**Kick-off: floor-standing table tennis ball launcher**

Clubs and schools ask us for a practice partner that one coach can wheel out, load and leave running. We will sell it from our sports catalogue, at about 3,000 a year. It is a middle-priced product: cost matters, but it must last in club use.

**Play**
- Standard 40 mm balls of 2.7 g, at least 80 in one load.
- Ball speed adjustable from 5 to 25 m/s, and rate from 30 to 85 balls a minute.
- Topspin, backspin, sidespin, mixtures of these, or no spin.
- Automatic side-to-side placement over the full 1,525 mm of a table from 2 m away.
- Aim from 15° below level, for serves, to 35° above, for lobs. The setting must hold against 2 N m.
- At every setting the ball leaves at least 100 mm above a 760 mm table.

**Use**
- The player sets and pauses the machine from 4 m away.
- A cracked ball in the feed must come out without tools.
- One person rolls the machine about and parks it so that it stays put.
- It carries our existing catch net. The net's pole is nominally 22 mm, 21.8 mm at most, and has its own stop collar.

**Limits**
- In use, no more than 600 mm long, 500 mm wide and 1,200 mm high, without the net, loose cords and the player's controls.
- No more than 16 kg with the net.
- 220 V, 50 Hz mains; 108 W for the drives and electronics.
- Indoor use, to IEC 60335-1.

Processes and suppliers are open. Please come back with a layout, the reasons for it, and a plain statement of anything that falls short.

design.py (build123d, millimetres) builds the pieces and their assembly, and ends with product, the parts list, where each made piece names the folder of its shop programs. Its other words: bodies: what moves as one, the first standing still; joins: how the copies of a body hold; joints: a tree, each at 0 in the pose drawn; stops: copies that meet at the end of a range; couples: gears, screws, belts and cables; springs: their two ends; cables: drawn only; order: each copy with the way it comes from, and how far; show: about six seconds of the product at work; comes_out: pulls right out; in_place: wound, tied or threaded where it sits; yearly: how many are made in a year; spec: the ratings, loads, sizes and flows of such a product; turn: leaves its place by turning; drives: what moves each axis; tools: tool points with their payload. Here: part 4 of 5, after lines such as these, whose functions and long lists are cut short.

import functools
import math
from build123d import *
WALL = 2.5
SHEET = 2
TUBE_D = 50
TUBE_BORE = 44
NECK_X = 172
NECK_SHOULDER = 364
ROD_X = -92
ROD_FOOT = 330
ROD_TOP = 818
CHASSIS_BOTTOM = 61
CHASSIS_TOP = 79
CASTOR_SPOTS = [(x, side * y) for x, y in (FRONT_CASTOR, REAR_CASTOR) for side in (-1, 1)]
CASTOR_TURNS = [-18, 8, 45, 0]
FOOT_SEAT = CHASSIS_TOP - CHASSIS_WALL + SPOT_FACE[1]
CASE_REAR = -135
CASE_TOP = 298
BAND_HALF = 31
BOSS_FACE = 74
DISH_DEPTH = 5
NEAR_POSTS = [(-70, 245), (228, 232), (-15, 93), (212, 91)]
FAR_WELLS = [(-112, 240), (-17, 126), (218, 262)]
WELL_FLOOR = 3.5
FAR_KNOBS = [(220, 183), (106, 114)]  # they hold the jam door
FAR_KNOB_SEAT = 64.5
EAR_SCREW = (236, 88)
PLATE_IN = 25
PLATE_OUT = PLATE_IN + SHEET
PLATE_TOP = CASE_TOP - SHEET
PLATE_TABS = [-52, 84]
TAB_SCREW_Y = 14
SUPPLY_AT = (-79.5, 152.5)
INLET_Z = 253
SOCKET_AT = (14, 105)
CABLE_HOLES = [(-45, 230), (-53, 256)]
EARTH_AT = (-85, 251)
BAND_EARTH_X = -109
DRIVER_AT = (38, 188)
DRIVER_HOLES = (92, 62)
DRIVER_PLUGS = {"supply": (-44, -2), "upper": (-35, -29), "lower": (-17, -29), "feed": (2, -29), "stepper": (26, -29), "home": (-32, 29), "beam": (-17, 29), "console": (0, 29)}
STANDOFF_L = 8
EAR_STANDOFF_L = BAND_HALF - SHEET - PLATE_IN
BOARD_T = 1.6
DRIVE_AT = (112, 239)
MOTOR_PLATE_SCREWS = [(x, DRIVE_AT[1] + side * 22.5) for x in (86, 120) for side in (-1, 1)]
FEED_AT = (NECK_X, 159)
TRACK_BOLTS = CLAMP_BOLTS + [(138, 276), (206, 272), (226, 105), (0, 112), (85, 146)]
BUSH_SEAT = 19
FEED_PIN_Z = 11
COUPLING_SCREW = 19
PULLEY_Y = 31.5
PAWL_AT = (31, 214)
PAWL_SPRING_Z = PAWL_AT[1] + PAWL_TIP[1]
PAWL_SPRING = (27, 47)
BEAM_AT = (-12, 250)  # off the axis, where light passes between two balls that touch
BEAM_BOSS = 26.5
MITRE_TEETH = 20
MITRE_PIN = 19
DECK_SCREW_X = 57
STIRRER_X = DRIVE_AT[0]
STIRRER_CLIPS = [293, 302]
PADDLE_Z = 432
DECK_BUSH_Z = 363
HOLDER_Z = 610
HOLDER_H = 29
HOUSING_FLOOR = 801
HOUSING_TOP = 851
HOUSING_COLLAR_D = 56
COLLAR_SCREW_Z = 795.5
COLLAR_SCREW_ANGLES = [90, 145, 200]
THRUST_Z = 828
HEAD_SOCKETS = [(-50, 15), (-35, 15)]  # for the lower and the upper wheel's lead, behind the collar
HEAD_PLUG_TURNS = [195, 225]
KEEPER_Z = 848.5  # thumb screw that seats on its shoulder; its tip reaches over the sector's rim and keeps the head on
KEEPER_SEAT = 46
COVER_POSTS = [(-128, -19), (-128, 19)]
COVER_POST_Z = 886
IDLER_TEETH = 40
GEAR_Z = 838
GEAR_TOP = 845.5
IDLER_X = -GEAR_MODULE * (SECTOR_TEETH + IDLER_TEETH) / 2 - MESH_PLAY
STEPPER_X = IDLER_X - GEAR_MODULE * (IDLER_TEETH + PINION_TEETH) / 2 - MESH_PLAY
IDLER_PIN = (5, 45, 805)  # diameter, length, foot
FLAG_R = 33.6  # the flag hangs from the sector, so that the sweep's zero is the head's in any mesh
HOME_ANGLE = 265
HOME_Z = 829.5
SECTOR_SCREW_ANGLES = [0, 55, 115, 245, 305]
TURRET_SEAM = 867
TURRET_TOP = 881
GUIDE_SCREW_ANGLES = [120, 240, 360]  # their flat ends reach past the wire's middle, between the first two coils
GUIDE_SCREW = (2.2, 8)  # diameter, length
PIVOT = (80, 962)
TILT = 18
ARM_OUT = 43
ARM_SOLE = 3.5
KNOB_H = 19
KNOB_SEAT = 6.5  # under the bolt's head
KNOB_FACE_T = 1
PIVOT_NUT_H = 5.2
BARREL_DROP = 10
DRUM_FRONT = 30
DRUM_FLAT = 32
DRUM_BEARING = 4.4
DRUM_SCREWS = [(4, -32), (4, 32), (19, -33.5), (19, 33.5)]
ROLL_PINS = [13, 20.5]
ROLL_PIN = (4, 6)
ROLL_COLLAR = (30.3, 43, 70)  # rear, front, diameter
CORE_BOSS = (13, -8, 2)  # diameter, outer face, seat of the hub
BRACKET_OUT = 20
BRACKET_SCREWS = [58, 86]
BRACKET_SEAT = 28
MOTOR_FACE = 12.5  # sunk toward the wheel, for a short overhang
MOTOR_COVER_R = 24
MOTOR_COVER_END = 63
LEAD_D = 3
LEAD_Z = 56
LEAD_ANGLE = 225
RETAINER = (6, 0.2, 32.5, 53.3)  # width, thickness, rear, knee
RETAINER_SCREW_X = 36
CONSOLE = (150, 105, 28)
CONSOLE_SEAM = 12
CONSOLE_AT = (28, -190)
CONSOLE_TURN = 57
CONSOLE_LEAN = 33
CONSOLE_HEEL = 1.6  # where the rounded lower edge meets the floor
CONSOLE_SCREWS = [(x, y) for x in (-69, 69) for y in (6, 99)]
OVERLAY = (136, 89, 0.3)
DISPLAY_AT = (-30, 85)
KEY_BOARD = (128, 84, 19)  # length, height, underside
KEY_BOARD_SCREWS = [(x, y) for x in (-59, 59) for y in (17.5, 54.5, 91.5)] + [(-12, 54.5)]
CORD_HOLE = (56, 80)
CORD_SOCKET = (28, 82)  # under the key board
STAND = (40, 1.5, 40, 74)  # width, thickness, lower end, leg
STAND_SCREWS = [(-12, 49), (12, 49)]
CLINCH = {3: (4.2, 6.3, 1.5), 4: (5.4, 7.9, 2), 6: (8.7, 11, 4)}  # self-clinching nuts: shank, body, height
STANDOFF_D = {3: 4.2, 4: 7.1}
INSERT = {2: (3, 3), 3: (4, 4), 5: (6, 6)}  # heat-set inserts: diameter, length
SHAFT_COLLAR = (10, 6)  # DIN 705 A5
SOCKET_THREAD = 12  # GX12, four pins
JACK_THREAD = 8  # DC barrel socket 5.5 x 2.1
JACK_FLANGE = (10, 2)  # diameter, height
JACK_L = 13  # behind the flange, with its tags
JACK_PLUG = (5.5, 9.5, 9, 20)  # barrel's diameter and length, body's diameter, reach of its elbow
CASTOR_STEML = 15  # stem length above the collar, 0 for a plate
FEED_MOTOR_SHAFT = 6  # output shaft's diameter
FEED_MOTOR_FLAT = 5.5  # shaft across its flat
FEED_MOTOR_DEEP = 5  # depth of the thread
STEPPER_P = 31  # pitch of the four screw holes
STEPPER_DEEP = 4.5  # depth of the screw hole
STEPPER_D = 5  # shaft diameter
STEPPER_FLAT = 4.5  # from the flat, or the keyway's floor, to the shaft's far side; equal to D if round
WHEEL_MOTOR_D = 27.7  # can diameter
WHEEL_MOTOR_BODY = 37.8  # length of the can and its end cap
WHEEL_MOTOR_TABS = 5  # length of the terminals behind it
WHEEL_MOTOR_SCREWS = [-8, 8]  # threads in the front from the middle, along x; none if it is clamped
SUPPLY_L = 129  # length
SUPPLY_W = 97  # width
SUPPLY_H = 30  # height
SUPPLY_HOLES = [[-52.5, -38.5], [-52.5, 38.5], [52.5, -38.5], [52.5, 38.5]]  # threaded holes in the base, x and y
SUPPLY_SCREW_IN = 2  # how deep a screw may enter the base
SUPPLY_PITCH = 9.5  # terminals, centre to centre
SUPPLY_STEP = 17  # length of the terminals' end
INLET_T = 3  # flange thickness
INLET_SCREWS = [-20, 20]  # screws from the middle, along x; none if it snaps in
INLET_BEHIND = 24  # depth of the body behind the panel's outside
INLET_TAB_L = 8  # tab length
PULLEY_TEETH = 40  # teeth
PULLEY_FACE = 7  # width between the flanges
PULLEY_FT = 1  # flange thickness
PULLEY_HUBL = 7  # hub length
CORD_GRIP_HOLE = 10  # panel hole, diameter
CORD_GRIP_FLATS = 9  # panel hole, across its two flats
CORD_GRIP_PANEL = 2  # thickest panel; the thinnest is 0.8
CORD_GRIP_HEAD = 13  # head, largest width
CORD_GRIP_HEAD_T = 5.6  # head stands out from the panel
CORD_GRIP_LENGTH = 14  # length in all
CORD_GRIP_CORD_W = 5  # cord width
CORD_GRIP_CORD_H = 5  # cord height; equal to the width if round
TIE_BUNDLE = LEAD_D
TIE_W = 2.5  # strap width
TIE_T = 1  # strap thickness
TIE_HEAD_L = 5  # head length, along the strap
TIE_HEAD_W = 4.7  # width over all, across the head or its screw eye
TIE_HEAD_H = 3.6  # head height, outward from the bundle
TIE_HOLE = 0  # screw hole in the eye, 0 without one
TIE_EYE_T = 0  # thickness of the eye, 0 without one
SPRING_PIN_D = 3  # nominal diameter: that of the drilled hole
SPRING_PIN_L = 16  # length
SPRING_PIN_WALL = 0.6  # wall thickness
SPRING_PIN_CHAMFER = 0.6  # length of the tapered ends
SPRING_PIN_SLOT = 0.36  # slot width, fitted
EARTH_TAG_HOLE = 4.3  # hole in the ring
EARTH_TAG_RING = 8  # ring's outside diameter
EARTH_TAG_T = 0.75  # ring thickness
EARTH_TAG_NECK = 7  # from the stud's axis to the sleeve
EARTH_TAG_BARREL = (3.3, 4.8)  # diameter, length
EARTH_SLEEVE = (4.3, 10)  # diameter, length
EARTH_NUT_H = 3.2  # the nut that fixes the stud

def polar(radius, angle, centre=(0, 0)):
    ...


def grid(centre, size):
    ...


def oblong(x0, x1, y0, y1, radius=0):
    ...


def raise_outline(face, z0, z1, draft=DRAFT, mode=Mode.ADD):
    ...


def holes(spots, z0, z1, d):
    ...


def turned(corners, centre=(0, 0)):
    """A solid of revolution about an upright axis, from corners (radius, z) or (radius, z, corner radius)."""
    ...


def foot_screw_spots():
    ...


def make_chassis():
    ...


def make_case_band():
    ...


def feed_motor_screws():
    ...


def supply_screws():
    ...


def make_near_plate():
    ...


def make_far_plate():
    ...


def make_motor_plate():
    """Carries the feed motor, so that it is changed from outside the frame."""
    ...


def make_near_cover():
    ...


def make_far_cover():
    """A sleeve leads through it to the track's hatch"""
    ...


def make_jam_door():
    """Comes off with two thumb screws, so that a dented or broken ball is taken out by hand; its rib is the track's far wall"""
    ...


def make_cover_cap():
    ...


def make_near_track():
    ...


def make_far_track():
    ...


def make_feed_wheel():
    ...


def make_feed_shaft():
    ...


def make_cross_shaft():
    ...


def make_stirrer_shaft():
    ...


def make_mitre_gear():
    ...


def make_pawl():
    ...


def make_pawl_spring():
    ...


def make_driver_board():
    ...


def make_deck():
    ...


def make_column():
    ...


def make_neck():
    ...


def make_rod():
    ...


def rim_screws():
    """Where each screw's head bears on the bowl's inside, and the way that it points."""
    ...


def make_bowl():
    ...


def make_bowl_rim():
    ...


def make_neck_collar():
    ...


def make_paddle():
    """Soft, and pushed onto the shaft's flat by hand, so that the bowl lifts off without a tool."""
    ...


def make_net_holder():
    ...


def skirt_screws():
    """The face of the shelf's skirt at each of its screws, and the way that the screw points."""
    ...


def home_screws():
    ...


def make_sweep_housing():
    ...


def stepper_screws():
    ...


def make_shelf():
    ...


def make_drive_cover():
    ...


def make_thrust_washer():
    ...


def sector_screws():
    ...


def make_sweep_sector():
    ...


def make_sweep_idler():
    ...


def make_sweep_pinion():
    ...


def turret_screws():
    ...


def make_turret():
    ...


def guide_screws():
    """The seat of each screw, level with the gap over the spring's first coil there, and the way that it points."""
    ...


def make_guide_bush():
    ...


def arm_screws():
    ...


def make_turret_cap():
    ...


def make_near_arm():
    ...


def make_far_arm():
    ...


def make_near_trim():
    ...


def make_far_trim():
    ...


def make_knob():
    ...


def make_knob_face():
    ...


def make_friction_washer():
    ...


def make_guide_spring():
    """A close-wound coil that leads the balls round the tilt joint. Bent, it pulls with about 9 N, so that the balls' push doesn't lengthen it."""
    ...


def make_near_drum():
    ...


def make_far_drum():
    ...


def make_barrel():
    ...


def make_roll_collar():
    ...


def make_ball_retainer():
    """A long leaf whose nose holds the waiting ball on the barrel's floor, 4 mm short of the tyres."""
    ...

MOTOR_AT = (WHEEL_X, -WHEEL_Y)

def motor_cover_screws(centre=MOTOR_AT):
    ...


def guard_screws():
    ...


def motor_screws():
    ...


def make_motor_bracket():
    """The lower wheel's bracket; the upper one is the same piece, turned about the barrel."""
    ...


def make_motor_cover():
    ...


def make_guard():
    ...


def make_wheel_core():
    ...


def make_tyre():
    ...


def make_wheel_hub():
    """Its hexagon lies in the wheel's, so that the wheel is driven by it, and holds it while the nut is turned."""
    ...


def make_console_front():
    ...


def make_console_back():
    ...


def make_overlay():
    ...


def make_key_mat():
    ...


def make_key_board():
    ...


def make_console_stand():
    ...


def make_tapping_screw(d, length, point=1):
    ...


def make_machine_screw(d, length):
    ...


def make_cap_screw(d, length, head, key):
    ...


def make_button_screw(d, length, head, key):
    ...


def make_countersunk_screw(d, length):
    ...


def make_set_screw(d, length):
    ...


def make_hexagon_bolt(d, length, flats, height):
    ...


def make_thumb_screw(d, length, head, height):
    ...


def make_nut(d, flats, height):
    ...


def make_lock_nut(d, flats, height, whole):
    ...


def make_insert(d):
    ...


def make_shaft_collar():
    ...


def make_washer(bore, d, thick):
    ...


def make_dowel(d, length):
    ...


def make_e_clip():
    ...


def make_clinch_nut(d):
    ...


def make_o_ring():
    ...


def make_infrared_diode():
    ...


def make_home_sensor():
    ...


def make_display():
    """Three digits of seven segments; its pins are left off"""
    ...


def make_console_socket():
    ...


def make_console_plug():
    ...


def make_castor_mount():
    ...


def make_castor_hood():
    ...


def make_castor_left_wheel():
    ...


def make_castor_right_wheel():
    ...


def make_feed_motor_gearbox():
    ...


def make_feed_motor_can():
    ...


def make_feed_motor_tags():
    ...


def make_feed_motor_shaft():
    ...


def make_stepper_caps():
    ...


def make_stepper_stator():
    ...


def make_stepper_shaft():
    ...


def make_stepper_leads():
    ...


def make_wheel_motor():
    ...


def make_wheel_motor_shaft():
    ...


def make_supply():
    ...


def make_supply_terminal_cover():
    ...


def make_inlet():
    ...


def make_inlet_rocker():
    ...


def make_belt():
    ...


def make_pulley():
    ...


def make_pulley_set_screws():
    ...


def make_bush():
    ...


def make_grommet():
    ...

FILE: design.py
def make_cord_grip():
    tail, corner = CORD_GRIP_LENGTH - CORD_GRIP_HEAD_T, min(CORD_GRIP_CORD_W, CORD_GRIP_CORD_H) / 2 - 0.01
    with BuildPart() as bushing:
        Cylinder(CORD_GRIP_HOLE / 2 - 0.1, CORD_GRIP_PANEL + 0.1, align=(Align.CENTER, Align.CENTER, Align.MAX))
        with Locations((0, 0, -tail)):
            Cone(CORD_GRIP_HOLE / 2 - 0.9, CORD_GRIP_HOLE / 2 + 0.5, tail - CORD_GRIP_PANEL - 0.1, align=(Align.CENTER, Align.CENTER, Align.MIN))  # snaps behind the panel
        Box(2 * CORD_GRIP_HOLE, CORD_GRIP_FLATS - 0.2, 2 * CORD_GRIP_LENGTH, mode=Mode.INTERSECT)
        with BuildSketch():
            Circle(CORD_GRIP_HEAD / 2)
            Rectangle(CORD_GRIP_HEAD, CORD_GRIP_FLATS + 2.4, mode=Mode.INTERSECT)
        extrude(amount=CORD_GRIP_HEAD_T)
        fillet(bushing.faces().sort_by(Axis.Z)[-1].edges(), 0.8)
        with BuildSketch(Plane.XY.offset(-tail)):
            RectangleRounded(CORD_GRIP_CORD_W, CORD_GRIP_CORD_H, corner)
        extrude(amount=CORD_GRIP_LENGTH, mode=Mode.SUBTRACT)
        for y, z in ((0.5, -tail), (-0.5, -0.35 * tail), (0.5, 0.4 * CORD_GRIP_HEAD_T)):
            with BuildSketch(Plane.XY.offset(z)):
                with Locations((0, y)):
                    RectangleRounded(CORD_GRIP_CORD_W, CORD_GRIP_CORD_H, corner)
            extrude(amount=0.4 * tail, mode=Mode.SUBTRACT)  # what stays between are the ridges that bend and grip the cord
        with Locations((0, 0, -tail)):
            Box(2 * CORD_GRIP_HOLE, 0.3, tail, align=(Align.CENTER, Align.CENTER, Align.MIN), mode=Mode.SUBTRACT)  # split between the halves
        with Locations((0, 0, 0)):
            Box(CORD_GRIP_HEAD, 0.3, CORD_GRIP_HEAD_T, align=(Align.MAX, Align.CENTER, Align.MIN), mode=Mode.SUBTRACT)  # the other side of the head is the hinge
    return bushing.part


def make_tie():
    r = TIE_BUNDLE / 2
    with BuildPart() as tie:
        with Locations((-r - TIE_T / 2, 0, -r - TIE_HEAD_H / 2)):
            Box(TIE_HEAD_L, TIE_HEAD_W, TIE_HEAD_H)
            fillet(tie.edges().filter_by(Axis.Z), TIE_HEAD_L / 5)
            fillet(tie.faces().sort_by(Axis.Z)[0].edges(), TIE_T / 3)
            Box(TIE_T * 2, TIE_W + 0.6, TIE_HEAD_H, mode=Mode.SUBTRACT)  # the slot for the tail
            Box(TIE_T, TIE_W, TIE_HEAD_H)  # the tail, cut flush
        with BuildSketch(Plane.XZ):  # the strap leaves the head sideways and comes back down into it
            Circle(r + TIE_T)
            with Locations((-(r + TIE_T) / 2, -(r + TIE_T) / 2)):
                Rectangle(r + TIE_T, r + TIE_T)
            Circle(r, mode=Mode.SUBTRACT)
            with Locations((-r / 2, -r / 2)):
                Rectangle(r, r, mode=Mode.SUBTRACT)
        extrude(amount=TIE_W / 2, both=True)
        if TIE_HOLE:  # the screw eye below the head, its back flush with the head's side, so that the tail runs along the wall
            with BuildSketch(Plane((-r - TIE_T / 2 - TIE_HEAD_L / 2, 0, -r - TIE_HEAD_H - TIE_HOLE), (0, 1, 0), (1, 0, 0))):
                Circle(TIE_HOLE)
                with Locations((0, TIE_HOLE / 2 + 0.5)):
                    Rectangle(1.4 * TIE_HOLE, TIE_HOLE + 1)
                Circle(TIE_HOLE / 2, mode=Mode.SUBTRACT)
            extrude(amount=TIE_EYE_T)
    return tie.part


def make_spring_pin():
    with BuildPart() as pin:
        with Locations((0, 0, -SPRING_PIN_L / 2)):
            Cylinder(SPRING_PIN_D / 2, SPRING_PIN_L)
            chamfer(pin.edges().filter_by(GeomType.CIRCLE), SPRING_PIN_CHAMFER, 0.5 * SPRING_PIN_WALL)
            Cylinder(SPRING_PIN_D / 2 - SPRING_PIN_WALL, SPRING_PIN_L, mode=Mode.SUBTRACT)
        with Locations((0, -SPRING_PIN_D / 2, -SPRING_PIN_L / 2)):
            Box(SPRING_PIN_SLOT, SPRING_PIN_D, SPRING_PIN_L, mode=Mode.SUBTRACT)
    return pin.part


def make_earth_tag():
    d, length = EARTH_TAG_BARREL
    with BuildPart() as tag:
        with BuildSketch():
            Circle(EARTH_TAG_RING / 2)
            add(oblong(0, EARTH_TAG_NECK - 0.2, -0.425 * d, 0.425 * d))  # the neck, which runs into the barrel
            Circle(EARTH_TAG_HOLE / 2, mode=Mode.SUBTRACT)
        extrude(amount=EARTH_TAG_T)
        with BuildSketch(Plane.YZ.offset(EARTH_TAG_NECK - 0.8)):
            with Locations((0, d / 2)):
                Circle(d / 2)
                Circle(d / 2 - EARTH_TAG_T, mode=Mode.SUBTRACT)
        extrude(amount=length)
    return tag.part


def make_earth_sleeve():
    d, length = EARTH_SLEEVE
    with BuildPart() as sleeve:
        with BuildSketch(Plane.YZ.offset(EARTH_TAG_NECK)):
            with Locations((0, EARTH_TAG_BARREL[0] / 2)):
                Circle(d / 2)
                Circle(EARTH_TAG_BARREL[0] / 2 + 0.03, mode=Mode.SUBTRACT)
        extrude(amount=length)
    return sleeve.part


def make_head_socket():
    (flange, height), (barrel, length, *_) = JACK_FLANGE, JACK_PLUG
    with BuildPart() as socket:
        add(turned([(0, 4 - JACK_L), (3.25, 4 - JACK_L), (3.25, -8), (JACK_THREAD / 2, -8), (JACK_THREAD / 2, 0), (flange / 2, 0), (flange / 2, height), (0, height)]))
        holes([(0, 0)], height - length, height, barrel)
        for x in (-2, 2):  # solder tags
            raise_outline(oblong(x - 0.2, x + 0.2, -1, 1), -JACK_L, 4 - JACK_L, 0)
    return socket.part


def make_head_plug():
    """Moulded on the wheel motor's lead, which leaves along x."""
    barrel, length, body, reach = JACK_PLUG
    with BuildPart() as plug:
        add(turned([(0, -length), (barrel / 2, -length), (barrel / 2, 0), (body / 2, 0), (body / 2, body, 1.5), (0, body)]))
        add(Solid.make_cone(body / 2 - 1, LEAD_D / 2 + 1, reach, Plane((0, 0, body / 2), z_dir=(1, 0, 0))))
    return plug.part


# Places

SIDE = Plane.XZ.location
HEAD = SIDE * Location(PIVOT, TILT) * Pos(0, -BARREL_DROP)
WHEEL_SETS = [HEAD, HEAD * Rot(180, 0, 0)]  # lower, upper
DESK = Pos(*CONSOLE_AT, -CONSOLE_HEEL * math.sin(math.radians(CONSOLE_LEAN))) * Rot(0, 0, CONSOLE_TURN) * Rot(CONSOLE_LEAN, 0, 0)
STIRRER = Pos(STIRRER_X, 0) * Rot(0, 0, 180 / MITRE_TEETH)
FLIP = Rot(180, 0, 0)
ALONG_X = Rot(0, 90, 0)
BELT_TURN = Rot(0, 0, math.degrees(math.atan2(DRIVE_AT[1] - FEED_AT[1], FEED_AT[0] - DRIVE_AT[0])))
CASTORS = [Pos(x, y, CHASSIS_BOTTOM) * Rot(0, 0, turn) for (x, y), turn in zip(CASTOR_SPOTS, CASTOR_TURNS)]
SUPPLY = Plane((SUPPLY_AT[0], -PLATE_IN, SUPPLY_AT[1]), x_dir=(0, 0, 1), z_dir=(0, 1, 0)).location
INLET = Plane((CASE_REAR, 0, INLET_Z), x_dir=(0, -1, 0), z_dir=(-1, 0, 0)).location
SOCKET = Plane((CASE_REAR + SHEET, *SOCKET_AT), x_dir=(0, -1, 0), z_dir=(-1, 0, 0)).location
STEPPER = Plane((STEPPER_X, 0, HOUSING_TOP + WALL), x_dir=(0, 1, 0), z_dir=(0, 0, -1)).location


def near(spot, depth):
    """A place in the side view, so far toward the near side, facing that side."""
    return SIDE * Pos(*spot, depth)


def far(spot, depth):
    return SIDE * Pos(*spot, -depth) * FLIP


def facing(at, way):
    return Plane(at, z_dir=way).location


def point(place, *at):
    return list((place * Pos(*at)).position)


def heading(place, *way):
    return list((place * Pos(*way)).position - place.position)


FEED_MOTOR = far(DRIVE_AT, -PLATE_OUT - SHEET)
EARTHS = [far(EARTH_AT, -PLATE_IN), Pos(BAND_EARTH_X, 0, PLATE_TOP) * FLIP]  # studs on the near plate and on the band
EARTH_TAGS = [place * Pos(0, 0, EARTH_NUT_H + k * EARTH_TAG_T) * Rot(0, 0, turn) for place, turns in zip(EARTHS, ((90, -90), (-55, 55))) for k, turn in enumerate(turns)]  # supply, link; inlet, link
DRIVER = far(DRIVER_AT, PLATE_IN + STANDOFF_L)
PULLEYS = [far(spot, PULLEY_Y) * BELT_TURN * Rot(0, 0, 180 / PULLEY_TEETH) for spot in (DRIVE_AT, FEED_AT)]
WHEEL_MOTORS = [place * Pos(*MOTOR_AT, MOTOR_FACE) * FLIP for place in WHEEL_SETS]
WHEELS = [place * Pos(MOTOR_AT) for place in WHEEL_SETS]
MOTOR_COVERS = [place * Rot(0, 0, turn) for place, turn in zip(WHEELS, (0, -90))]  # both leads hang down
CROSS_PIN = ALONG_X * Pos(0, 0, SPRING_PIN_L / 2)
TIES = [place * Rot(0, 0, LEAD_ANGLE) * Pos(MOTOR_COVER_R - 2.8 - TIE_HEAD_W / 2, 0, LEAD_Z) * Rot(0, 0, 90) for place in MOTOR_COVERS]
JACKS = [Pos(*spot, HOUSING_FLOOR) * FLIP for spot in HEAD_SOCKETS]
HEAD_PLUGS = [place * Pos(0, 0, JACK_FLANGE[1]) * Rot(0, 0, -turn) for place, turn in zip(JACKS, HEAD_PLUG_TURNS)]
HOME = Rot(0, 0, HOME_ANGLE) * Pos(FLAG_R, 0, HOME_Z)

if __name__ == "__main__":
    castor_stem, castor_hood, castor_left, castor_right = make_castor_mount(), make_castor_hood(), make_castor_left_wheel(), make_castor_right_wheel()
    bush, grommet, mitre_gear, pulley, pulley_screws, cover_cap = make_bush(), make_grommet(), make_mitre_gear(), make_pulley(), make_pulley_set_screws(), make_cover_cap()
    bracket, motor_cover, guard, wheel_core, tyre, wheel_hub = make_motor_bracket(), make_motor_cover(), make_guard(), make_wheel_core(), make_tyre(), make_wheel_hub()
    wheel_motor, wheel_motor_shaft, friction_washer, diode = make_wheel_motor(), make_wheel_motor_shaft(), make_friction_washer(), make_infrared_diode()
    cross_pin, e_clip, tie, roll_pin, head_socket, head_plug = make_spring_pin(), make_e_clip(), make_tie(), make_dowel(*ROLL_PIN), make_head_socket(), make_head_plug()
    earth_tag, earth_sleeve, stud_nut, jack_nut = make_earth_tag(), make_earth_sleeve(), make_nut(4, 7, EARTH_NUT_H), make_nut(JACK_THREAD, 10, 2)
    ear_standoff, cover_thumb_screw = make_washer(3, STANDOFF_D[3], EAR_STANDOFF_L), make_thumb_screw(4, 40, 16, 6)
    clinch_nut, insert, standoff = {d: make_clinch_nut(d) for d in CLINCH}, {d: make_insert(d) for d in INSERT}, {d: make_washer(d, STANDOFF_D[d], STANDOFF_L) for d in STANDOFF_D}
    tapping = {size: make_tapping_screw(*size) for size in ((2.2, 6.5), (2.2, 9.5), (2.2, 13), (2.9, 9.5), (2.9, 13))}
    guide_screw = make_tapping_screw(*GUIDE_SCREW, point=0)  # thread-forming for plastics, with a flat end
    machine = {size: make_machine_screw(*size) for size in ((2, 6), (2.5, 3), (2.5, 5), (3, 4), (3, 6), (4, 8), (4, 10), (4, 12), (4, 16))}
    foot_screw, track_bolt, inlet_screw, supply_washer = make_cap_screw(6, 12, 10, 5), make_cap_screw(4, 60, 7, 3), make_countersunk_screw(3, 8), make_washer(3.2, 7, 0.5)
    lock_nut, wheel_nut, pivot_nut, wheel_washer = make_lock_nut(4, 7, 3.2, 5), make_lock_nut(5, 8, 4.7, 6.2), make_nut(6, 10, PIVOT_NUT_H), make_washer(5.3, 10, 1)
    assembly = Compound(children=[
        make_chassis(),  # Chassis-1
        *[place * castor_stem for place in CASTORS],  # Castor stem
        *[place * castor_hood for place in CASTORS],  # Castor hood
        *[place * castor_left for place in CASTORS],  # Castor left wheel
        *[place * castor_right for place in CASTORS],  # Castor right wheel
        SIDE * make_near_plate(),  # Near plate-1
        SIDE * make_far_plate(),  # Far plate-1
        *[Pos(x, y, CHASSIS_TOP + SHEET) * clinch_nut[6] for x, y in foot_screw_spots()],  # Foot nut
        *[Pos(x, y, FOOT_SEAT) * FLIP * foot_screw for x, y in foot_screw_spots()],  # Foot screw
        make_case_band(),  # Case band-1
        *[Pos(x, side * TAB_SCREW_Y, PLATE_TOP - SHEET) * FLIP * clinch_nut[4] for x in PLATE_TABS for side in (-1, 1)],  # Band nut
        *[Pos(x, side * TAB_SCREW_Y, CASE_TOP) * machine[4, 8] for x in PLATE_TABS for side in (-1, 1)],  # Band screw
        *[side(EAR_SCREW, PLATE_IN) * ear_standoff for side in (near, far)],  # Ear standoff
        *[side(EAR_SCREW, BAND_HALF) * machine[3, 6] for side in (near, far)],  # Ear screw
        SIDE * make_near_cover(),  # Near cover-1
        SIDE * make_far_cover(),  # Far cover-1
        *[side(DRIVE_AT, BOSS_FACE - DISH_DEPTH - 0.3) * cover_cap for side in (near, far)],  # Cover cap
        *[far(spot, -PLATE_IN) * tapping[2.9, 13] for spot in NEAR_POSTS],  # Near cover screw
        *[far(spot, PLATE_IN) * standoff[4] for spot in FAR_WELLS + FAR_KNOBS],  # Cover standoff
        *[far(spot, PLATE_IN + STANDOFF_L + WELL_FLOOR) * machine[4, 10] for spot in FAR_WELLS],  # Far cover screw
        SIDE * make_jam_door(),  # Jam door-1
        *[far(spot, FAR_KNOB_SEAT) * cover_thumb_screw for spot in FAR_KNOBS],  # Cover thumb screw
        SIDE * make_near_track(),  # Near track-1
        SIDE * make_far_track(),  # Far track-1
        *[near(spot, PLATE_OUT) * track_bolt for spot in TRACK_BOLTS],  # Track bolt
        *[far(spot, PLATE_OUT) * lock_nut for spot in TRACK_BOLTS],  # Track nut
        *[side(FEED_AT, BUSH_SEAT) * FLIP * bush for side in (near, far)],  # Bush
        far(DRIVE_AT, PLATE_IN) * FLIP * bush,  # Bush-3
        Pos(STIRRER_X, 0, PLATE_TOP) * FLIP * bush,  # Bush-4
        Pos(STIRRER_X, 0, DECK_BUSH_Z) * bush,  # Bush-5
        near(FEED_AT, 0) * make_feed_wheel(),  # Feed wheel-1
        near(FEED_AT, 0) * make_feed_shaft(),  # Feed shaft-1
        near(DRIVE_AT, 0) * make_cross_shaft(),  # Cross shaft-1
        STIRRER * make_stirrer_shaft(),  # Stirrer shaft-1
        far(DRIVE_AT, 0) * mitre_gear,  # Mitre gear-1
        STIRRER * Pos(0, 0, DRIVE_AT[1]) * mitre_gear,  # Mitre gear-2
        near(FEED_AT, FEED_PIN_Z) * CROSS_PIN * cross_pin,  # Cross pin-1
        far(DRIVE_AT, MITRE_PIN) * CROSS_PIN * cross_pin,  # Cross pin-2
        STIRRER * Pos(0, 0, DRIVE_AT[1] + MITRE_PIN) * CROSS_PIN * cross_pin,  # Cross pin-3
        *[STIRRER * Pos(0, 0, z) * e_clip for z in STIRRER_CLIPS],  # E clip
        near(DRIVE_AT, COUPLING_SCREW) * ALONG_X * Pos(0, 0, FEED_MOTOR_FLAT - FEED_MOTOR_SHAFT / 2 + 5) * make_set_screw(4, 5),  # Coupling screw-1
        *[place * pulley for place in PULLEYS],  # Pulley
        *[place * pulley_screws for place in PULLEYS],  # Pulley set screws
        far(DRIVE_AT, PULLEY_Y + PULLEY_HUBL + PULLEY_FT + PULLEY_FACE / 2) * BELT_TURN * make_belt(),  # Belt-1
        FEED_MOTOR * make_feed_motor_gearbox(),  # Feed gearbox-1
        FEED_MOTOR * make_feed_motor_can(),  # Feed motor-1
        FEED_MOTOR * make_feed_motor_tags(),  # Feed motor tags-1
        FEED_MOTOR * make_feed_motor_shaft(),  # Feed motor shaft-1
        *[far(spot, -PLATE_OUT) * machine[3, 6] for spot in feed_motor_screws()],  # Feed motor screw
        near((0, 0), PLATE_OUT) * make_motor_plate(),  # Motor plate-1
        *[far(spot, -PLATE_IN) * clinch_nut[4] for spot in MOTOR_PLATE_SCREWS],  # Motor plate nut
        *[near(spot, PLATE_OUT + SHEET) * machine[4, 8] for spot in MOTOR_PLATE_SCREWS],  # Motor plate screw
        near(PAWL_AT, 0) * make_pawl(),  # Pawl-1
        near(PAWL_AT, -8) * make_dowel(4, 16),  # Pawl pin-1
        Pos(PAWL_SPRING[0], 0, PAWL_SPRING_Z) * ALONG_X * make_pawl_spring(),  # Pawl spring-1
        far(BEAM_AT, -BEAM_BOSS - 1) * diode,  # Beam emitter-1
        near(BEAM_AT, -BEAM_BOSS - 1) * diode,  # Beam receiver-1
        SUPPLY * make_supply(),  # Power supply-1
        SUPPLY * make_supply_terminal_cover(),  # Terminal cover-1
        *[near(spot, PLATE_OUT) * supply_washer for spot in supply_screws()],  # Supply washer
        *[near(spot, PLATE_OUT + 0.5) * machine[3, 4] for spot in supply_screws()],  # Supply screw
        *[place * FLIP * Pos(0, 0, SHEET) * machine[4, 16] for place in EARTHS],  # Earth screw
        *[place * stud_nut for place in EARTHS],  # Stud nut
        *[place * earth_tag for place in EARTH_TAGS],  # Earth tag
        *[place * earth_sleeve for place in EARTH_TAGS],  # Earth sleeve
        *[place * Pos(0, 0, EARTH_NUT_H + 2 * EARTH_TAG_T) * lock_nut for place in EARTHS],  # Earth nut
        INLET * make_inlet(),  # Mains inlet-1
        INLET * make_inlet_rocker(),  # Mains rocker-1
        *[INLET * Pos(x, 0, INLET_T + 0.16) * inlet_screw for x in INLET_SCREWS],  # Inlet screw
        *[INLET * Pos(x, 0, -SHEET) * FLIP * clinch_nut[3] for x in INLET_SCREWS],  # Inlet nut
        SOCKET * make_console_socket(),  # Console socket-1
        SOCKET * Pos(0, 0, SHEET) * make_nut(SOCKET_THREAD, 14, 2),  # Socket nut-1
        SOCKET * make_console_plug(),  # Console plug-1
        near(CABLE_HOLES[0], PLATE_OUT) * grommet,  # Grommet-1
        *[far(spot, PLATE_OUT) * grommet for spot in CABLE_HOLES],  # Grommet
        Pos(ROD_X, 0, CASE_TOP) * grommet,  # Grommet-4
        DRIVER * make_driver_board(),  # Driver board-1
        *[far(spot, PLATE_IN) * standoff[3] for spot in grid(DRIVER_AT, DRIVER_HOLES)],  # Board standoff
        *[far(spot, PLATE_IN + STANDOFF_L + BOARD_T) * machine[3, 6] for spot in grid(DRIVER_AT, DRIVER_HOLES)],  # Driver board screw
        make_deck(),  # Deck-1
        Pos(DECK_SCREW_X, 0, CASE_TOP + WALL) * tapping[2.9, 9.5],  # Deck screw-1
        make_column(),  # Column-1
        Pos(NECK_X, 0) * make_neck(),  # Neck-1
        Pos(ROD_X, 0) * make_rod(),  # Support rod-1
        make_bowl(),  # Bowl-1
        make_bowl_rim(),  # Bowl rim-1
        *[facing(at + way * (WALL + 0.35), -way) * insert[2] for at, way in rim_screws()],  # Rim insert
        *[facing(at, -way) * machine[2, 6] for at, way in rim_screws()],  # Rim screw
        Pos(NECK_X, 0, NECK_SHOULDER) * make_neck_collar(),  # Neck collar-1
        STIRRER * Pos(0, 0, PADDLE_Z) * make_paddle(),  # Stirrer paddle-1
        Pos(0, 0, HOLDER_Z + HOLDER_H / 2) * make_net_holder(),  # Net holder-1
        facing((-TUBE_D / 2 - 4, 0, HOLDER_Z + HOLDER_H / 2), (-1, 0, 0)) * make_set_screw(4, 4),  # Holder screw-1
        make_sweep_housing(),  # Sweep housing-1
        *[facing((*polar(HOUSING_COLLAR_D / 2 + 0.08, angle), COLLAR_SCREW_Z), (*polar(1, angle), 0)) * machine[3, 6] for angle in COLLAR_SCREW_ANGLES],  # Collar screw
        facing((KEEPER_SEAT, 0, KEEPER_Z), (1, 0, 0)) * insert[5],  # Head insert-1
        facing((KEEPER_SEAT, 0, KEEPER_Z), (1, 0, 0)) * make_thumb_screw(5, 12, 20, 6),  # Head thumb screw-1
        make_shelf(),  # Shelf-1
        *[facing(at + way * (WALL + 0.1), -way) * insert[3] for at, way in skirt_screws()],  # Shelf insert
        *[facing(at, -way) * machine[3, 6] for at, way in skirt_screws()],  # Shelf screw
        make_drive_cover(),  # Drive cover-1
        *[Pos(*spot, COVER_POST_Z - WALL) * FLIP * tapping[2.9, 13] for spot in COVER_POSTS],  # Drive cover screw
        STEPPER * make_stepper_caps(),  # Stepper caps-1
        STEPPER * make_stepper_stator(),  # Stepper stator-1
        STEPPER * make_stepper_leads(),  # Stepper leads-1
        STEPPER * make_stepper_shaft(),  # Stepper shaft-1
        *[Pos(*spot, HOUSING_TOP) * FLIP * machine[3, 6] for spot in stepper_screws()],  # Stepper screw
        Pos(STEPPER_X, 0) * make_sweep_pinion(),  # Sweep pinion-1
        Pos(STEPPER_X, 0, GEAR_Z - SHAFT_COLLAR[1]) * make_shaft_collar(),  # Pinion collar-1
        Pos(STEPPER_X + STEPPER_FLAT - STEPPER_D / 2 + 3, 0, GEAR_Z - SHAFT_COLLAR[1] / 2) * ALONG_X * make_set_screw(3, 3),  # Pinion screw-1
        Pos(IDLER_X, 0) * Rot(0, 0, 180 / IDLER_TEETH) * make_sweep_idler(),  # Sweep idler-1
        Pos(IDLER_X, 0, IDLER_PIN[2]) * make_dowel(*IDLER_PIN[:2]),  # Idler pin-1
        HOME * make_home_sensor(),  # Home sensor-1
        *[Pos(*spot, HOME_Z + 2) * tapping[2.2, 9.5] for spot in home_screws()],  # Sensor screw
        *[place * head_socket for place in JACKS],  # Head socket
        *[place * FLIP * Pos(0, 0, WALL) * jack_nut for place in JACKS],  # Head socket nut
        *[place * head_plug for place in HEAD_PLUGS],  # Head plug
        Pos(0, 0, THRUST_Z) * make_thrust_washer(),  # Thrust washer-1
        make_sweep_sector(),  # Sweep sector-1
        *[Pos(*spot, GEAR_TOP - WALL) * FLIP * tapping[2.2, 9.5] for spot in sector_screws()],  # Sector screw
        make_turret(),  # Turret-1
        make_guide_bush(),  # Guide bush-1
        make_turret_cap(),  # Turret cap-1
        *[Pos(*spot, TURRET_SEAM - WALL) * FLIP * tapping[2.9, 9.5] for spot in turret_screws()],  # Turret screw
        SIDE * make_near_arm(),  # Near arm-1
        SIDE * make_far_arm(),  # Far arm-1
        SIDE * make_near_trim(),  # Near trim-1
        SIDE * make_far_trim(),  # Far trim-1
        *[Pos(*spot, TURRET_TOP - WALL) * FLIP * machine[4, 12] for spot in arm_screws()],  # Arm screw
        *[Pos(*spot, TURRET_TOP + ARM_SOLE + 0.06) * lock_nut for spot in arm_screws()],  # Arm nut
        make_guide_spring(),  # Guide spring-1
        *[facing(at, -way) * guide_screw for at, way in guide_screws()],  # Guide screw
        *[side(PIVOT, DRUM_FLAT) * friction_washer for side in (near, far)],  # Friction washer
        near(PIVOT, ARM_OUT) * make_knob(),  # Tilt knob-1
        near(PIVOT, ARM_OUT + KNOB_H - KNOB_FACE_T) * make_knob_face(),  # Knob face-1
        near(PIVOT, ARM_OUT + KNOB_SEAT) * make_hexagon_bolt(6, 25, 10, 4),  # Knob bolt-1
        far(PIVOT, ARM_OUT) * make_washer(6.4, 12, 1.6),  # Pivot washer-1
        far(PIVOT, ARM_OUT + 1.6) * make_button_screw(6, 20, 10.5, 4),  # Pivot screw-1
        *[HEAD * Pos(0, BARREL_DROP, z) * Rot(0, 0, 30) * pivot_nut for z in (DRUM_FLAT - WALL - PIVOT_NUT_H, WALL - DRUM_FLAT)],  # Pivot nut
        HEAD * make_near_drum(),  # Near drum-1
        HEAD * make_far_drum(),  # Far drum-1
        *[HEAD * Pos(*spot, -WALL - 0.5) * FLIP * tapping[2.9, 13] for spot in DRUM_SCREWS],  # Drum screw
        HEAD * make_barrel(),  # Barrel-1
        HEAD * Pos(DRUM_FRONT - DRUM_BEARING / 2, 0) * ALONG_X * make_o_ring(),  # Roll ring-1
        *[HEAD * facing((x, TUBE_BORE / 2, 0), (0, 1, 0)) * roll_pin for x in ROLL_PINS],  # Roll pin
        HEAD * Pos(ROLL_COLLAR[0], 0) * ALONG_X * make_roll_collar(),  # Roll collar-1
        HEAD * make_ball_retainer(),  # Ball retainer-1
        HEAD * facing((RETAINER_SCREW_X, TUBE_D / 2 + RETAINER[1], 0), (0, 1, 0)) * machine[2.5, 3],  # Retainer screw-1
        *[place * bracket for place in WHEEL_SETS],  # Motor bracket
        *[place * Pos(x, 0, BRACKET_SEAT) * machine[3, 6] for place in WHEEL_SETS for x in BRACKET_SCREWS],  # Bracket screw
        *[place * wheel_motor for place in WHEEL_MOTORS],  # Wheel motor
        *[place * wheel_motor_shaft for place in WHEEL_MOTORS],  # Wheel motor shaft
        *[place * Pos(*spot, MOTOR_FACE - WALL) * FLIP * machine[2.5, 5] for place in WHEEL_SETS for spot in motor_screws()],  # Wheel motor screw
        *[place * motor_cover for place in MOTOR_COVERS],  # Motor cover
        *[place * Pos(*spot, MOTOR_COVER_END - 2.5) * tapping[2.9, 13] for place in WHEEL_SETS for spot in motor_cover_screws()],  # Motor cover screw
        *[place * wheel_hub for place in WHEELS],  # Wheel hub
        WHEELS[0] * wheel_core,  # Lower wheel-1
        WHEELS[1] * wheel_core,  # Upper wheel-1
        WHEELS[0] * tyre,  # Lower tyre-1
        WHEELS[1] * tyre,  # Upper tyre-1
        *[place * Pos(0, 0, CORE_BOSS[1]) * FLIP * wheel_washer for place in WHEELS],  # Wheel washer
        *[place * Pos(0, 0, CORE_BOSS[1] - 1) * FLIP * wheel_nut for place in WHEELS],  # Wheel nut
        *[place * guard for place in WHEEL_SETS],  # Wheel guard
        *[place * Pos(*spot, BRACKET_OUT - 2) * tapping[2.2, 13] for place in WHEEL_SETS for spot in guard_screws()],  # Guard screw
        *[place * tie for place in TIES],  # Lead tie
        DESK * make_console_front(),  # Console front-1
        DESK * make_console_back(),  # Console back-1
        DESK * Pos(0, 0, CONSOLE[2] - OVERLAY[2]) * make_overlay(),  # Overlay-1
        DESK * make_key_mat(),  # Key mat-1
        DESK * Pos(0, 0, KEY_BOARD[2]) * make_key_board(),  # Key board-1
        DESK * Pos(*DISPLAY_AT, KEY_BOARD[2] + BOARD_T) * make_display(),  # Display-1
        *[DESK * Pos(*spot, KEY_BOARD[2]) * FLIP * tapping[2.2, 6.5] for spot in KEY_BOARD_SCREWS],  # Key board screw
        *[DESK * Pos(*spot, CONSOLE_SEAM - WALL) * FLIP * tapping[2.9, 13] for spot in CONSOLE_SCREWS],  # Console screw
        DESK * make_console_stand(),  # Console stand-1
        *[DESK * Pos(*spot, -STAND[1]) * FLIP * tapping[2.9, 9.5] for spot in STAND_SCREWS],  # Stand screw
        DESK * Pos(CORD_HOLE) * FLIP * make_cord_grip(),  # Cord grip-1
    ])


# Product

CHAMPAGNE = "#9c8a84 paint"
BLACK = "#1c1c22 plastic"
WHEEL_COLOURS = {"Lower": "#d8202c", "Upper": "#f08418"}
ABS, ACETAL, NYLON, STEEL, BAR, TUBE = "ABS", "acetal (POM)", "PA6-GF30", "mild steel S235", "free-cutting steel 11SMnPb30", "aluminium 6063-T6"


def each(name, *numbers):
    """Names of copies: the first so many, or those with the given numbers."""
    return [f"{name}-{k}" for k in (range(1, numbers[0] + 1) if len(numbers) == 1 else numbers)]


def ones(*names):
    return [f"{name}-1" for name in names]


def made(name, material, finish, **more):
    return {name: {"folder": name.lower().replace(" ", "_"), "material": material, "finish": finish, **more}}


def unit(title, material, finish, grams, **more):
    return {"bought": title, "material": material, "finish": finish, "grams": grams, **more}


def thread(male, d, pitch, start, end):
    return {"male": male, "d": d, "pitch": pitch, "from": list(start), "to": list(end)}


def standard(title, *names, **more):
    return {name: {"bought": title, **more} for name in names}


def step(copies, way, travel):
    return {"put": [copies] if isinstance(copies, str) else copies, "from": list(way), "travel": travel}


def group(name, *steps):
    return {"group": name, "steps": list(steps)}


def first(*copies):
    return {"put": list(copies)}


def hinge(name, on, moves, at, axis, **more):
    return {"name": name, "type": "hinge", "on": on, "moves": moves, "at": list(at), "axis": list(axis), **more}


CASTOR = "twin-wheel castor 50, M8 x 15, brake, 40 kg"
GEAR_MOTOR = "worm gear motor 24 V 30 rpm, 0.5 N m, 46 x 32, shaft 6 mm"
STEPPER_MOTOR = "NEMA stepper motor 17, 42 x 40, D shaft 5, 0.42 N m"
FAST_MOTOR = "brushed DC motor 385 with the fast winding and ball bearings, 24 V 1.2 A, 19700 rpm, 0.011 N m, shaft 3.175"
POWER_SUPPLY = "enclosed power supply 24 V 108 W, 4.5 A, 129 x 97 x 30"
MAINS_INLET = "IEC appliance inlet with switch and fuse, C14, 10 A, screwed"
TIMING_PULLEY = "timing pulley GT2, 40 teeth, 6 mm belt, bore 8"
RING_TERMINAL = "crimp ring terminal M4, red, 0.5-1.5 mm2"
GX_SOCKET = "GX aviation connector, 12 mm panel socket, 4 pins, 125 V, 5 A"

PIECES = {
    **made("Chassis", "cast iron", "#26262c paint"),
    **made("Near plate", STEEL, "zinc steel"), **made("Far plate", STEEL, "zinc steel"), **made("Motor plate", STEEL, "zinc steel"), **made("Case band", STEEL, "#1c1c22 paint"),
    **made("Near cover", ABS, CHAMPAGNE), **made("Far cover", ABS, CHAMPAGNE), **made("Jam door", ABS, BLACK), **made("Cover cap", "PC", "#3a3c48 plastic"),
    **made("Near track", ABS, "light grey plastic"), **made("Far track", ABS, "light grey plastic"),
    **made("Feed wheel", ACETAL, "white plastic"), **made("Pawl", ACETAL, "white plastic"), **made("Mitre gear", ACETAL, "white plastic"),
    **made("Pawl spring", "stainless steel 304", "stainless steel"),
    **made("Feed shaft", BAR, "nickel"), **made("Cross shaft", BAR, "nickel"), **made("Stirrer shaft", BAR, "nickel"),
    **made("Driver board", "FR4", "green plastic"), **made("Key board", "FR4", "green plastic"),
    **made("Deck", ABS, BLACK), **made("Column", TUBE, "aluminium"), **made("Neck", TUBE, "aluminium"), **made("Support rod", TUBE, "aluminium"),
    **made("Bowl", ABS, CHAMPAGNE, inside="#e6e3da plastic"), **made("Bowl rim", ABS, BLACK), **made("Neck collar", ABS, BLACK),
    **made("Stirrer paddle", "TPU", "white plastic"), **made("Net holder", "aluminium A380", "#c4c6d0 paint"),
    **made("Sweep housing", ABS, BLACK), **made("Shelf", ABS, BLACK), **made("Drive cover", ABS, CHAMPAGNE),
    **made("Sweep pinion", ACETAL, "white plastic"), **made("Sweep idler", "PA6", "dark grey plastic"), **made("Sweep sector", ACETAL, "white plastic"),

    **made("Thrust washer", "PET", "white plastic"), **made("Guide bush", ACETAL, BLACK), **made("Turret", NYLON, BLACK), **made("Turret cap", NYLON, BLACK),
    **made("Near arm", NYLON, BLACK), **made("Far arm", NYLON, BLACK), **made("Near trim", ABS, "#c9cbd6 paint"), **made("Far trim", ABS, "#c9cbd6 paint"),
    **made("Tilt knob", ABS, "chrome"), **made("Knob face", "PC", BLACK), **made("Friction washer", "rubber NBR", "black rubber"),
    **made("Near drum", NYLON, BLACK), **made("Far drum", NYLON, BLACK), **made("Barrel", TUBE, "aluminium"), **made("Roll collar", ABS, BLACK),
    **made("Ball retainer", "stainless spring steel 301", "stainless steel", flexible=True),
    **made("Motor bracket", NYLON, BLACK), **made("Motor cover", ABS, BLACK), **made("Wheel guard", "PC", "clear"), **made("Wheel hub", "aluminium 6061-T6", "aluminium"),
    **{f"{side} wheel": {"folder": "wheel_core", "material": NYLON, "finish": f"{colour} plastic"} for side, colour in WHEEL_COLOURS.items()},
    **{f"{side} tyre": {"folder": "tyre", "material": "rubber NR", "finish": f"{colour} rubber"} for side, colour in WHEEL_COLOURS.items()},
    **made("Console front", ABS, BLACK), **made("Console back", ABS, BLACK), **made("Overlay", "PET", "#6f88b4 plastic"),
    **made("Key mat", "silicone", "#f09a4a rubber"), **made("Console stand", STEEL, "#1c1c22 paint"),
    "Castor stem": unit(CASTOR, "zinc steel", "blackened steel", 18.1, threads=[thread(True, 8, 1.25, (0, 0, 0), (0, 0, CASTOR_STEML))]),
    "Castor hood": unit(CASTOR, "pa6", BLACK, 30.6), "Castor left wheel": unit(CASTOR, "pa6", BLACK, 17.3), "Castor right wheel": unit(CASTOR, "pa6", BLACK, 17.3),
    "Feed gearbox": unit(GEAR_MOTOR, "zinc alloy", "zinc alloy", 95, threads=[thread(False, 3, 0.5, (x - DRIVE_AT[0], z - DRIVE_AT[1], 0), (x - DRIVE_AT[0], z - DRIVE_AT[1], -FEED_MOTOR_DEEP)) for x, z in feed_motor_screws()]),
    "Feed motor": unit(GEAR_MOTOR, "nickel steel", "nickel", 52), "Feed motor tags": unit(GEAR_MOTOR, "brass", "brass", 0.2), "Feed motor shaft": unit(GEAR_MOTOR, "steel", "steel", 8.6),
    "Stepper caps": unit(STEPPER_MOTOR, "die-cast aluminium", "aluminium", 53.2, threads=[thread(False, 3, 0.5, (*spot, 0), (*spot, -STEPPER_DEEP)) for spot in grid((0, 0), (STEPPER_P, STEPPER_P))]),
    "Stepper stator": unit(STEPPER_MOTOR, "laminated steel", "black paint", 222.6), "Stepper shaft": unit(STEPPER_MOTOR, "stainless steel 303", "ground steel", 4.1),
    "Stepper leads": unit(STEPPER_MOTOR, "copper wire in pvc", "red plastic", 0.2),
    "Wheel motor": unit(FAST_MOTOR, "steel", "zinc steel", 75, threads=[thread(False, 2.5, 0.45, (x, 0, 0), (x, 0, -3)) for x in WHEEL_MOTOR_SCREWS]),
    "Wheel motor shaft": unit(FAST_MOTOR, "steel", "steel", 1),
    "Power supply": unit(POWER_SUPPLY, "aluminium", "aluminium", 340, threads=[thread(False, 3, 0.5, (*spot, 0), (*spot, SUPPLY_SCREW_IN)) for spot in SUPPLY_HOLES]),
    "Terminal cover": unit(POWER_SUPPLY, "pc", "clear", 2),
    "Mains inlet": unit(MAINS_INLET, "pa6", "black plastic", 28), "Mains rocker": unit(MAINS_INLET, "pc", "red plastic", 1.5),
    "Pulley": unit(TIMING_PULLEY, "aluminium 6061", "aluminium", 14.7, threads=[thread(False, 4, 0.7, (*polar(4, a), 3.5), (*polar(9, a), 3.5)) for a in (0, 90)]),
    "Pulley set screws": unit(TIMING_PULLEY, "steel 45H", "black steel", 0.6, threads=[thread(True, 4, 0.7, (*polar(4, a), 3.5), (*polar(8, a), 3.5)) for a in (0, 90)]),
    "Belt": unit("timing belt round-tooth 2 mm, 6 wide, endless, 280 long, 140 teeth", "rubber", "black rubber", 2.1, flexible=True),
    "Bush": unit("flanged sintered bush 8 x 12 x 8, flange 16 x 2", "sintered bronze SINT-A50, oil-soaked", "bronze, brass-coloured", 4.5),
    "Grommet": unit("rubber grommet for a 16 mm hole, 16 x 12, 2 mm panel", "rubber", "black rubber", 1.4, flexible=True),
    "Cord grip": unit("strain relief bushing, hole 10 x 9, round cord 5", "pa6", "black plastic", 0.95),
    "Lead tie": unit("cable tie 2.5 x 100, nylon, 80 N", "pa66", "natural white nylon", 0.3, flexible=True),
    "Pinion collar": unit("shaft collar DIN 705 A5, 10 x 6", "steel", "zinc steel", 2.6, threads=[thread(False, 3, 0.5, (STEPPER_D / 2, 0, SHAFT_COLLAR[1] / 2), (SHAFT_COLLAR[0] / 2, 0, SHAFT_COLLAR[1] / 2))]),
    "Console socket": unit(GX_SOCKET, "zinc alloy, nickel plated", "nickel", 6.2, threads=[thread(True, SOCKET_THREAD, 1, (0, 0, 0), (0, 0, 9.5))]),
    "Socket nut": unit("nut M12 x 1 of the GX12 socket", "brass, nickel plated", "nickel", 1, threads=[thread(False, SOCKET_THREAD, 1, (0, 0, 0), (0, 0, 2))]),
    "Console plug": unit("GX aviation plug GX12-4, 4 contacts, 5 mm cable, 125 V, 5 A", "zinc alloy, nickel plated", "nickel", 12.6, threads=[thread(False, SOCKET_THREAD, 1, (0, 0, 4.5), (0, 0, 9.5))]),
    "Guide spring": unit("close-wound extension spring, plain ends wound open, wire 2.5, 49 outside, 32.4 coils, 88.4 free, initial tension 6 N", "stainless steel 304", "#77736f metal", 183, flexible=True),
    "Home sensor": unit("slotted optical sensor 5 V, 3.4 mm gap, with leads", "pc", "black plastic", 2),
    "Beam emitter": unit("infrared LED 3 mm, 940 nm, 20 mA", "epoxy", "clear", 0.1), "Beam receiver": unit("infrared phototransistor 3 mm", "epoxy", "black plastic", 0.1),
    "Display": unit("LED display, three digits of 0.4 inch, common cathode", "epoxy", "#4a4e5c plastic", 4),
    "Earth tag": unit(RING_TERMINAL, "copper, tinned", "tinned", 0.56), "Earth sleeve": unit(RING_TERMINAL, "pvc", "red plastic", 0.08),
    "Head socket": unit("DC barrel socket, panel 5.5 x 2.1, M8, 24 V 3 A", "pbt", "black plastic", 1.6, threads=[thread(True, JACK_THREAD, 1, (0, 0, 0), (0, 0, -8))]),
    "Head socket nut": unit("nut M8 x 1 of the DC socket", "brass, nickel plated", "nickel", 0.6, threads=[thread(False, JACK_THREAD, 1, (0, 0, 0), (0, 0, 2))]),
    "Head plug": unit("DC barrel plug 5.5 x 2.1, angled, moulded on a two-core lead, 24 V 3 A", "pvc", "black plastic", 3),
    "Cross pin": unit("slotted spring pin ISO 8752 3 x 16, heavy duty, 6.32 kN", "spring steel", "oiled spring steel", 0.528, flexible=True),
    "Cover thumb screw": unit("knurled thumb screw M4 x 40, head 16", "steel", "black plastic", 7, threads=[thread(True, 4, 0.7, (0, 0, 0), (0, 0, -40))]),
    "Head thumb screw": unit("knurled thumb screw M5 x 12, head 20", "steel", "blackened steel", 15, threads=[thread(True, 5, 0.8, (0, 0, 0), (0, 0, -12))]),
    **standard("CLINCH M6", "Foot nut"), **standard("CLINCH M4", "Band nut", "Motor plate nut"), **standard("CLINCH M3", "Inlet nut"), **standard("STANDOFF M3x4", "Ear standoff"), **standard("STANDOFF M3x8", "Board standoff"), **standard("STANDOFF M4x8", "Cover standoff"),
    **standard("INSERT M2x3", "Rim insert"), **standard("INSERT M3x4", "Shelf insert"), **standard("INSERT M5x6", "Head insert"),
    **standard("ISO4762 M6x12", "Foot screw"), **standard("ISO4762 M4x60", "Track bolt"), **standard("ISO10642 M3x8", "Inlet screw"),
    **standard("ISO7045 M4x8", "Band screw", "Motor plate screw"), **standard("ISO7045 M4x16", "Earth screw"), **standard("ISO7045 M4x10", "Far cover screw"), **standard("ISO7045 M4x12", "Arm screw"),
    **standard("ISO7045 M3x6", "Feed motor screw", "Driver board screw", "Stepper screw", "Ear screw"), **standard("ISO7045 M3x6", "Bracket screw", "Collar screw", "Shelf screw", finish="blackened steel"),
    **standard("ISO7045 M3x4", "Supply screw"), **standard("ISO7045 M2.5x5", "Wheel motor screw"), **standard("ISO7045 M2.5x3", "Retainer screw"), **standard("ISO7045 M2x6", "Rim screw", finish="blackened steel"),
    **standard("ISO7380 M6x20", "Pivot screw"), **standard("ISO4017 M6x25", "Knob bolt"),
    **standard("ISO4026 M4x5", "Coupling screw"), **standard("ISO4026 M4x4", "Holder screw"), **standard("ISO4026 M3x3", "Pinion screw"),
    **standard("TAPPING 2.2x6.5", "Key board screw"), **standard("TAPPING 2.2x8", "Guide screw"), **standard("TAPPING 2.2x9.5", "Sensor screw", "Sector screw"), **standard("TAPPING 2.2x13", "Guard screw", finish="blackened steel"),
    **standard("TAPPING 2.9x9.5", "Deck screw", "Turret screw", "Stand screw"), **standard("TAPPING 2.9x13", "Near cover screw", "Drive cover screw", "Drum screw", "Console screw"),
    **standard("TAPPING 2.9x13", "Motor cover screw", finish="blackened steel"),
    **standard("ISO10511 M4", "Track nut", "Earth nut", "Arm nut"), **standard("ISO7040 M5", "Wheel nut"), **standard("ISO4032 M4", "Stud nut"), **standard("ISO4032 M6", "Pivot nut"),
    **standard("ISO7089 M3", "Supply washer"), **standard("ISO7089 M5", "Wheel washer"), **standard("ISO7089 M6", "Pivot washer"), **standard("DIN6799 6", "E clip"), **standard("ORING 47x2", "Roll ring"),
    **standard("ISO2338 4x6", "Roll pin"), **standard("ISO2338 4x16", "Pawl pin"), **standard("ISO2338 5x45", "Idler pin"),
}

UP, DOWN, NEAR, FAR, FRONT, REAR = (0, 0, 1), (0, 0, -1), (0, -1, 0), (0, 1, 0), (1, 0, 0), (-1, 0, 0)
MUZZLE_WAY, HEAD_UP = heading(HEAD, 1, 0, 0), heading(HEAD, 0, 1, 0)
DESK_UP, DESK_DOWN, PIN_WAY = heading(DESK, 0, 0, 1), heading(DESK, 0, 0, -1), heading(STIRRER, 1, 0, 0)
GEAR_MOTOR_PARTS = ones("Feed gearbox", "Feed motor", "Feed motor tags", "Feed motor shaft")
STEPPER_PARTS = ones("Stepper caps", "Stepper stator", "Stepper leads", "Stepper shaft")
WHEEL_PARTS = [ones(f"{side} wheel", f"{side} tyre") for side in WHEEL_COLOURS]


def wheel_set(k, *names):
    return [f"{name}-{k}" for name in names]


def share(name, k, count):
    """The copies of a piece that belong to wheel k."""
    return [f"{name}-{(k - 1) * count + n + 1}" for n in range(count)]


def wheel_steps(k):
    motor_side, nut_side = (NEAR, FAR) if k == 1 else (FAR, NEAR)
    core, tyre = WHEEL_PARTS[k - 1]
    return [
        group(f"motor and hub {k}", first(*wheel_set(k, "Wheel motor", "Wheel motor shaft")), step(f"Wheel hub-{k}", nut_side, 25)),  # the press bears on the shaft's rear end
        group(f"motor {k}", first(f"Motor bracket-{k}"), step(f"@motor and hub {k}", motor_side, 80), step(share("Wheel motor screw", k, 2), nut_side, 30)),
        step(f"@motor {k}", motor_side, 60), step(share("Bracket screw", k, 2), motor_side, 15),
        group(f"wheel {k}", first(core), {"put": [tyre], "in_place": "poured"}),  # cured onto the core in a mould
        step(f"@wheel {k}", nut_side, 50), step(f"Wheel washer-{k}", nut_side, 15), step(f"Wheel nut-{k}", nut_side, 15), step(f"Wheel guard-{k}", nut_side, 50), step(share("Guard screw", k, 3), motor_side, 20),
        {"put": [f"Lead tie-{k}"], "in_place": "tied"}, step(f"Motor cover-{k}", motor_side, 50), step(share("Motor cover screw", k, 4), motor_side, 20),
    ]


def earth_steps(k, way):
    """Two ring terminals and the lock nut on earth stud k."""
    return [*[step(wheel_set(n, "Earth tag", "Earth sleeve"), way, 15) for n in (2 * k - 1, 2 * k)], step(f"Earth nut-{k}", way, 15)]


def cable(d, colour, *points):
    """Points are (place) or (place, direction) on the frame, or (body, place, direction)."""
    full = [p if isinstance(p[0], str) else ("frame", *p) if not isinstance(p[0], (int, float)) else ("frame", p) for p in points]
    return {"d": d, "finish": f"{colour} rubber", "through": [[body, *map(list, rest)] for body, *rest in full]}


def inlet_tab(x, y):
    return point(INLET, x, y, -INLET_BEHIND - INLET_TAB_L)


def terminal(k):
    return point(SUPPLY, SUPPLY_L / 2 - SUPPLY_STEP / 2 + SUPPLY_PITCH * 0.35, 3 - SUPPLY_W / 2 + (k + 0.5) * SUPPLY_PITCH, SUPPLY_H - 11.7)


def plug(name, dx=0):
    return point(DRIVER, DRIVER_PLUGS[name][0] + dx, DRIVER_PLUGS[name][1], BOARD_T), FAR


def through_plate(hole, side, dx, dz, way):
    return (CABLE_HOLES[hole][0] + dx, side * (PLATE_IN + 1), CABLE_HOLES[hole][1] + dz), way


def up_the_rod(dx, dy):
    """From the upper grommet of the far plate to the rod's top."""
    return [through_plate(1, 1, dy, dx, NEAR), (-66 + dy, 6 + dy, 262 + dx), *[((ROD_X + dx, dy, z), UP) for z in (CASE_TOP - 5, ROD_FOOT, ROD_TOP)]]


def to_head_socket(k, *way):
    """From the upper grommet of the far plate, up the rod, to a socket's tags."""
    return [*up_the_rod(*polar(3.5, 90 * k)), *way, (point(JACKS[k], 0, 0, -JACK_L), DOWN)]


def wheel_lead(k, *loop):
    """From the plug under the sweep housing to a wheel motor's tags."""
    out, tags = polar(1, LEAD_ANGLE), MOTOR_FACE + WHEEL_MOTOR_BODY + WHEEL_MOTOR_TABS - 1
    way_in = heading(MOTOR_COVERS[k], -out[0], -out[1], 0)
    return [(point(HEAD_PLUGS[k], JACK_PLUG[3], 0, JACK_PLUG[2] / 2), heading(HEAD_PLUGS[k], 1, 0, 0)), *loop,
            ("barrel", point(MOTOR_COVERS[k], *polar(MOTOR_COVER_R + 2, LEAD_ANGLE), LEAD_Z), way_in), ("barrel", point(TIES[k]), way_in),
            ("barrel", point(WHEELS[k], -WHEEL_MOTOR_D * 0.33, 0, tags), heading(MOTOR_COVERS[k], *polar(1, LEAD_ANGLE + 180 + (30, -30)[k]), 0))]


def crimp(k, way):
    """The mouth of ring terminal k, for a wire that leaves (1) or enters (-1) it."""
    return point(EARTH_TAGS[k], EARTH_TAG_NECK + EARTH_SLEEVE[1], 0, EARTH_TAG_BARREL[0] / 2), heading(EARTH_TAGS[k], way, 0, 0)


def console_core(k):
    """From the jacket's end in the cord grip, in a loop that lets the shells lie open, to pin k of the key board's socket."""
    (x, y), (pin_x, pin_y), apart = CORD_HOLE, CORD_SOCKET, 1.3 * (k - 1.5)
    loop = [(x + apart, y - 10, 14), (x - 4 + apart, y - 40, 9), (x - 18, y - 52 + apart, 6), (pin_x - 2 * apart, pin_y - 36, 5), (pin_x - 2 * apart, pin_y - 18, 5), (pin_x - 2 * apart, pin_y - 5, 7.5)]
    return [(point(DESK, x + 0.7 * apart, y, CORD_GRIP_LENGTH - CORD_GRIP_HEAD_T), DESK_UP), *[point(DESK, *at) for at in loop], (point(DESK, pin_x - 2.5 * (k - 1.5), pin_y, KEY_BOARD[2]), DESK_UP)]


product = {
    "name": "Two-wheel table tennis ball launcher",
    "yearly": 3000,
    "pieces": PIECES,
    "bodies": {
        "frame": ["Chassis-1"],
        "feed drive": ones("Feed motor shaft", "Cross shaft", "Coupling screw", "Mitre gear", "Pulley", "Pulley set screws") + ["Cross pin-2"],
        "feed wheel": ones("Feed wheel", "Feed shaft", "Cross pin") + ["Pulley-2", "Pulley set screws-2"],
        "stirrer": ones("Stirrer shaft", "Stirrer paddle") + ["Mitre gear-2", "Cross pin-3"] + each("E clip", 2),
        "pawl": ["Pawl-1"],
        "pinion": ones("Sweep pinion", "Stepper shaft", "Pinion collar", "Pinion screw"),
        "idler": ["Sweep idler-1"],
        "turret": ones("Sweep sector", "Turret", "Guide bush", "Turret cap", "Near arm", "Far arm", "Near trim", "Far trim", "Guide spring") + each("Guide screw", len(GUIDE_SCREW_ANGLES))
        + each("Sector screw", len(SECTOR_SCREW_ANGLES)) + each("Turret screw", 4) + each("Arm screw", 4) + each("Arm nut", 4),
        "drum": ones("Near drum", "Far drum", "Pivot washer", "Pivot screw") + each("Pivot nut", 2) + each("Friction washer", 2) + each("Drum screw", 4),
        "knob": ones("Tilt knob", "Knob face", "Knob bolt"),
        "barrel": ones("Barrel", "Roll ring", "Roll collar", "Ball retainer", "Retainer screw") + each("Roll pin", 2) + each("Motor bracket", 2) + each("Bracket screw", 4) + each("Wheel motor", 2) + each("Wheel motor screw", 4)
        + each("Motor cover", 2) + each("Motor cover screw", 8) + each("Wheel guard", 2) + each("Guard screw", 6) + each("Lead tie", 2),
        **{name: wheel_set(k, "Wheel motor shaft", "Wheel hub", "Wheel washer", "Wheel nut") + WHEEL_PARTS[k - 1] for k, name in ((1, "lower wheel"), (2, "upper wheel"))},
        **{f"castor {k}": [f"Castor hood-{k}"] for k in range(1, 5)},
        **{f"castor {k} {side}": [f"Castor {side} wheel-{k}"] for k in range(1, 5) for side in ("left", "right")},
    },
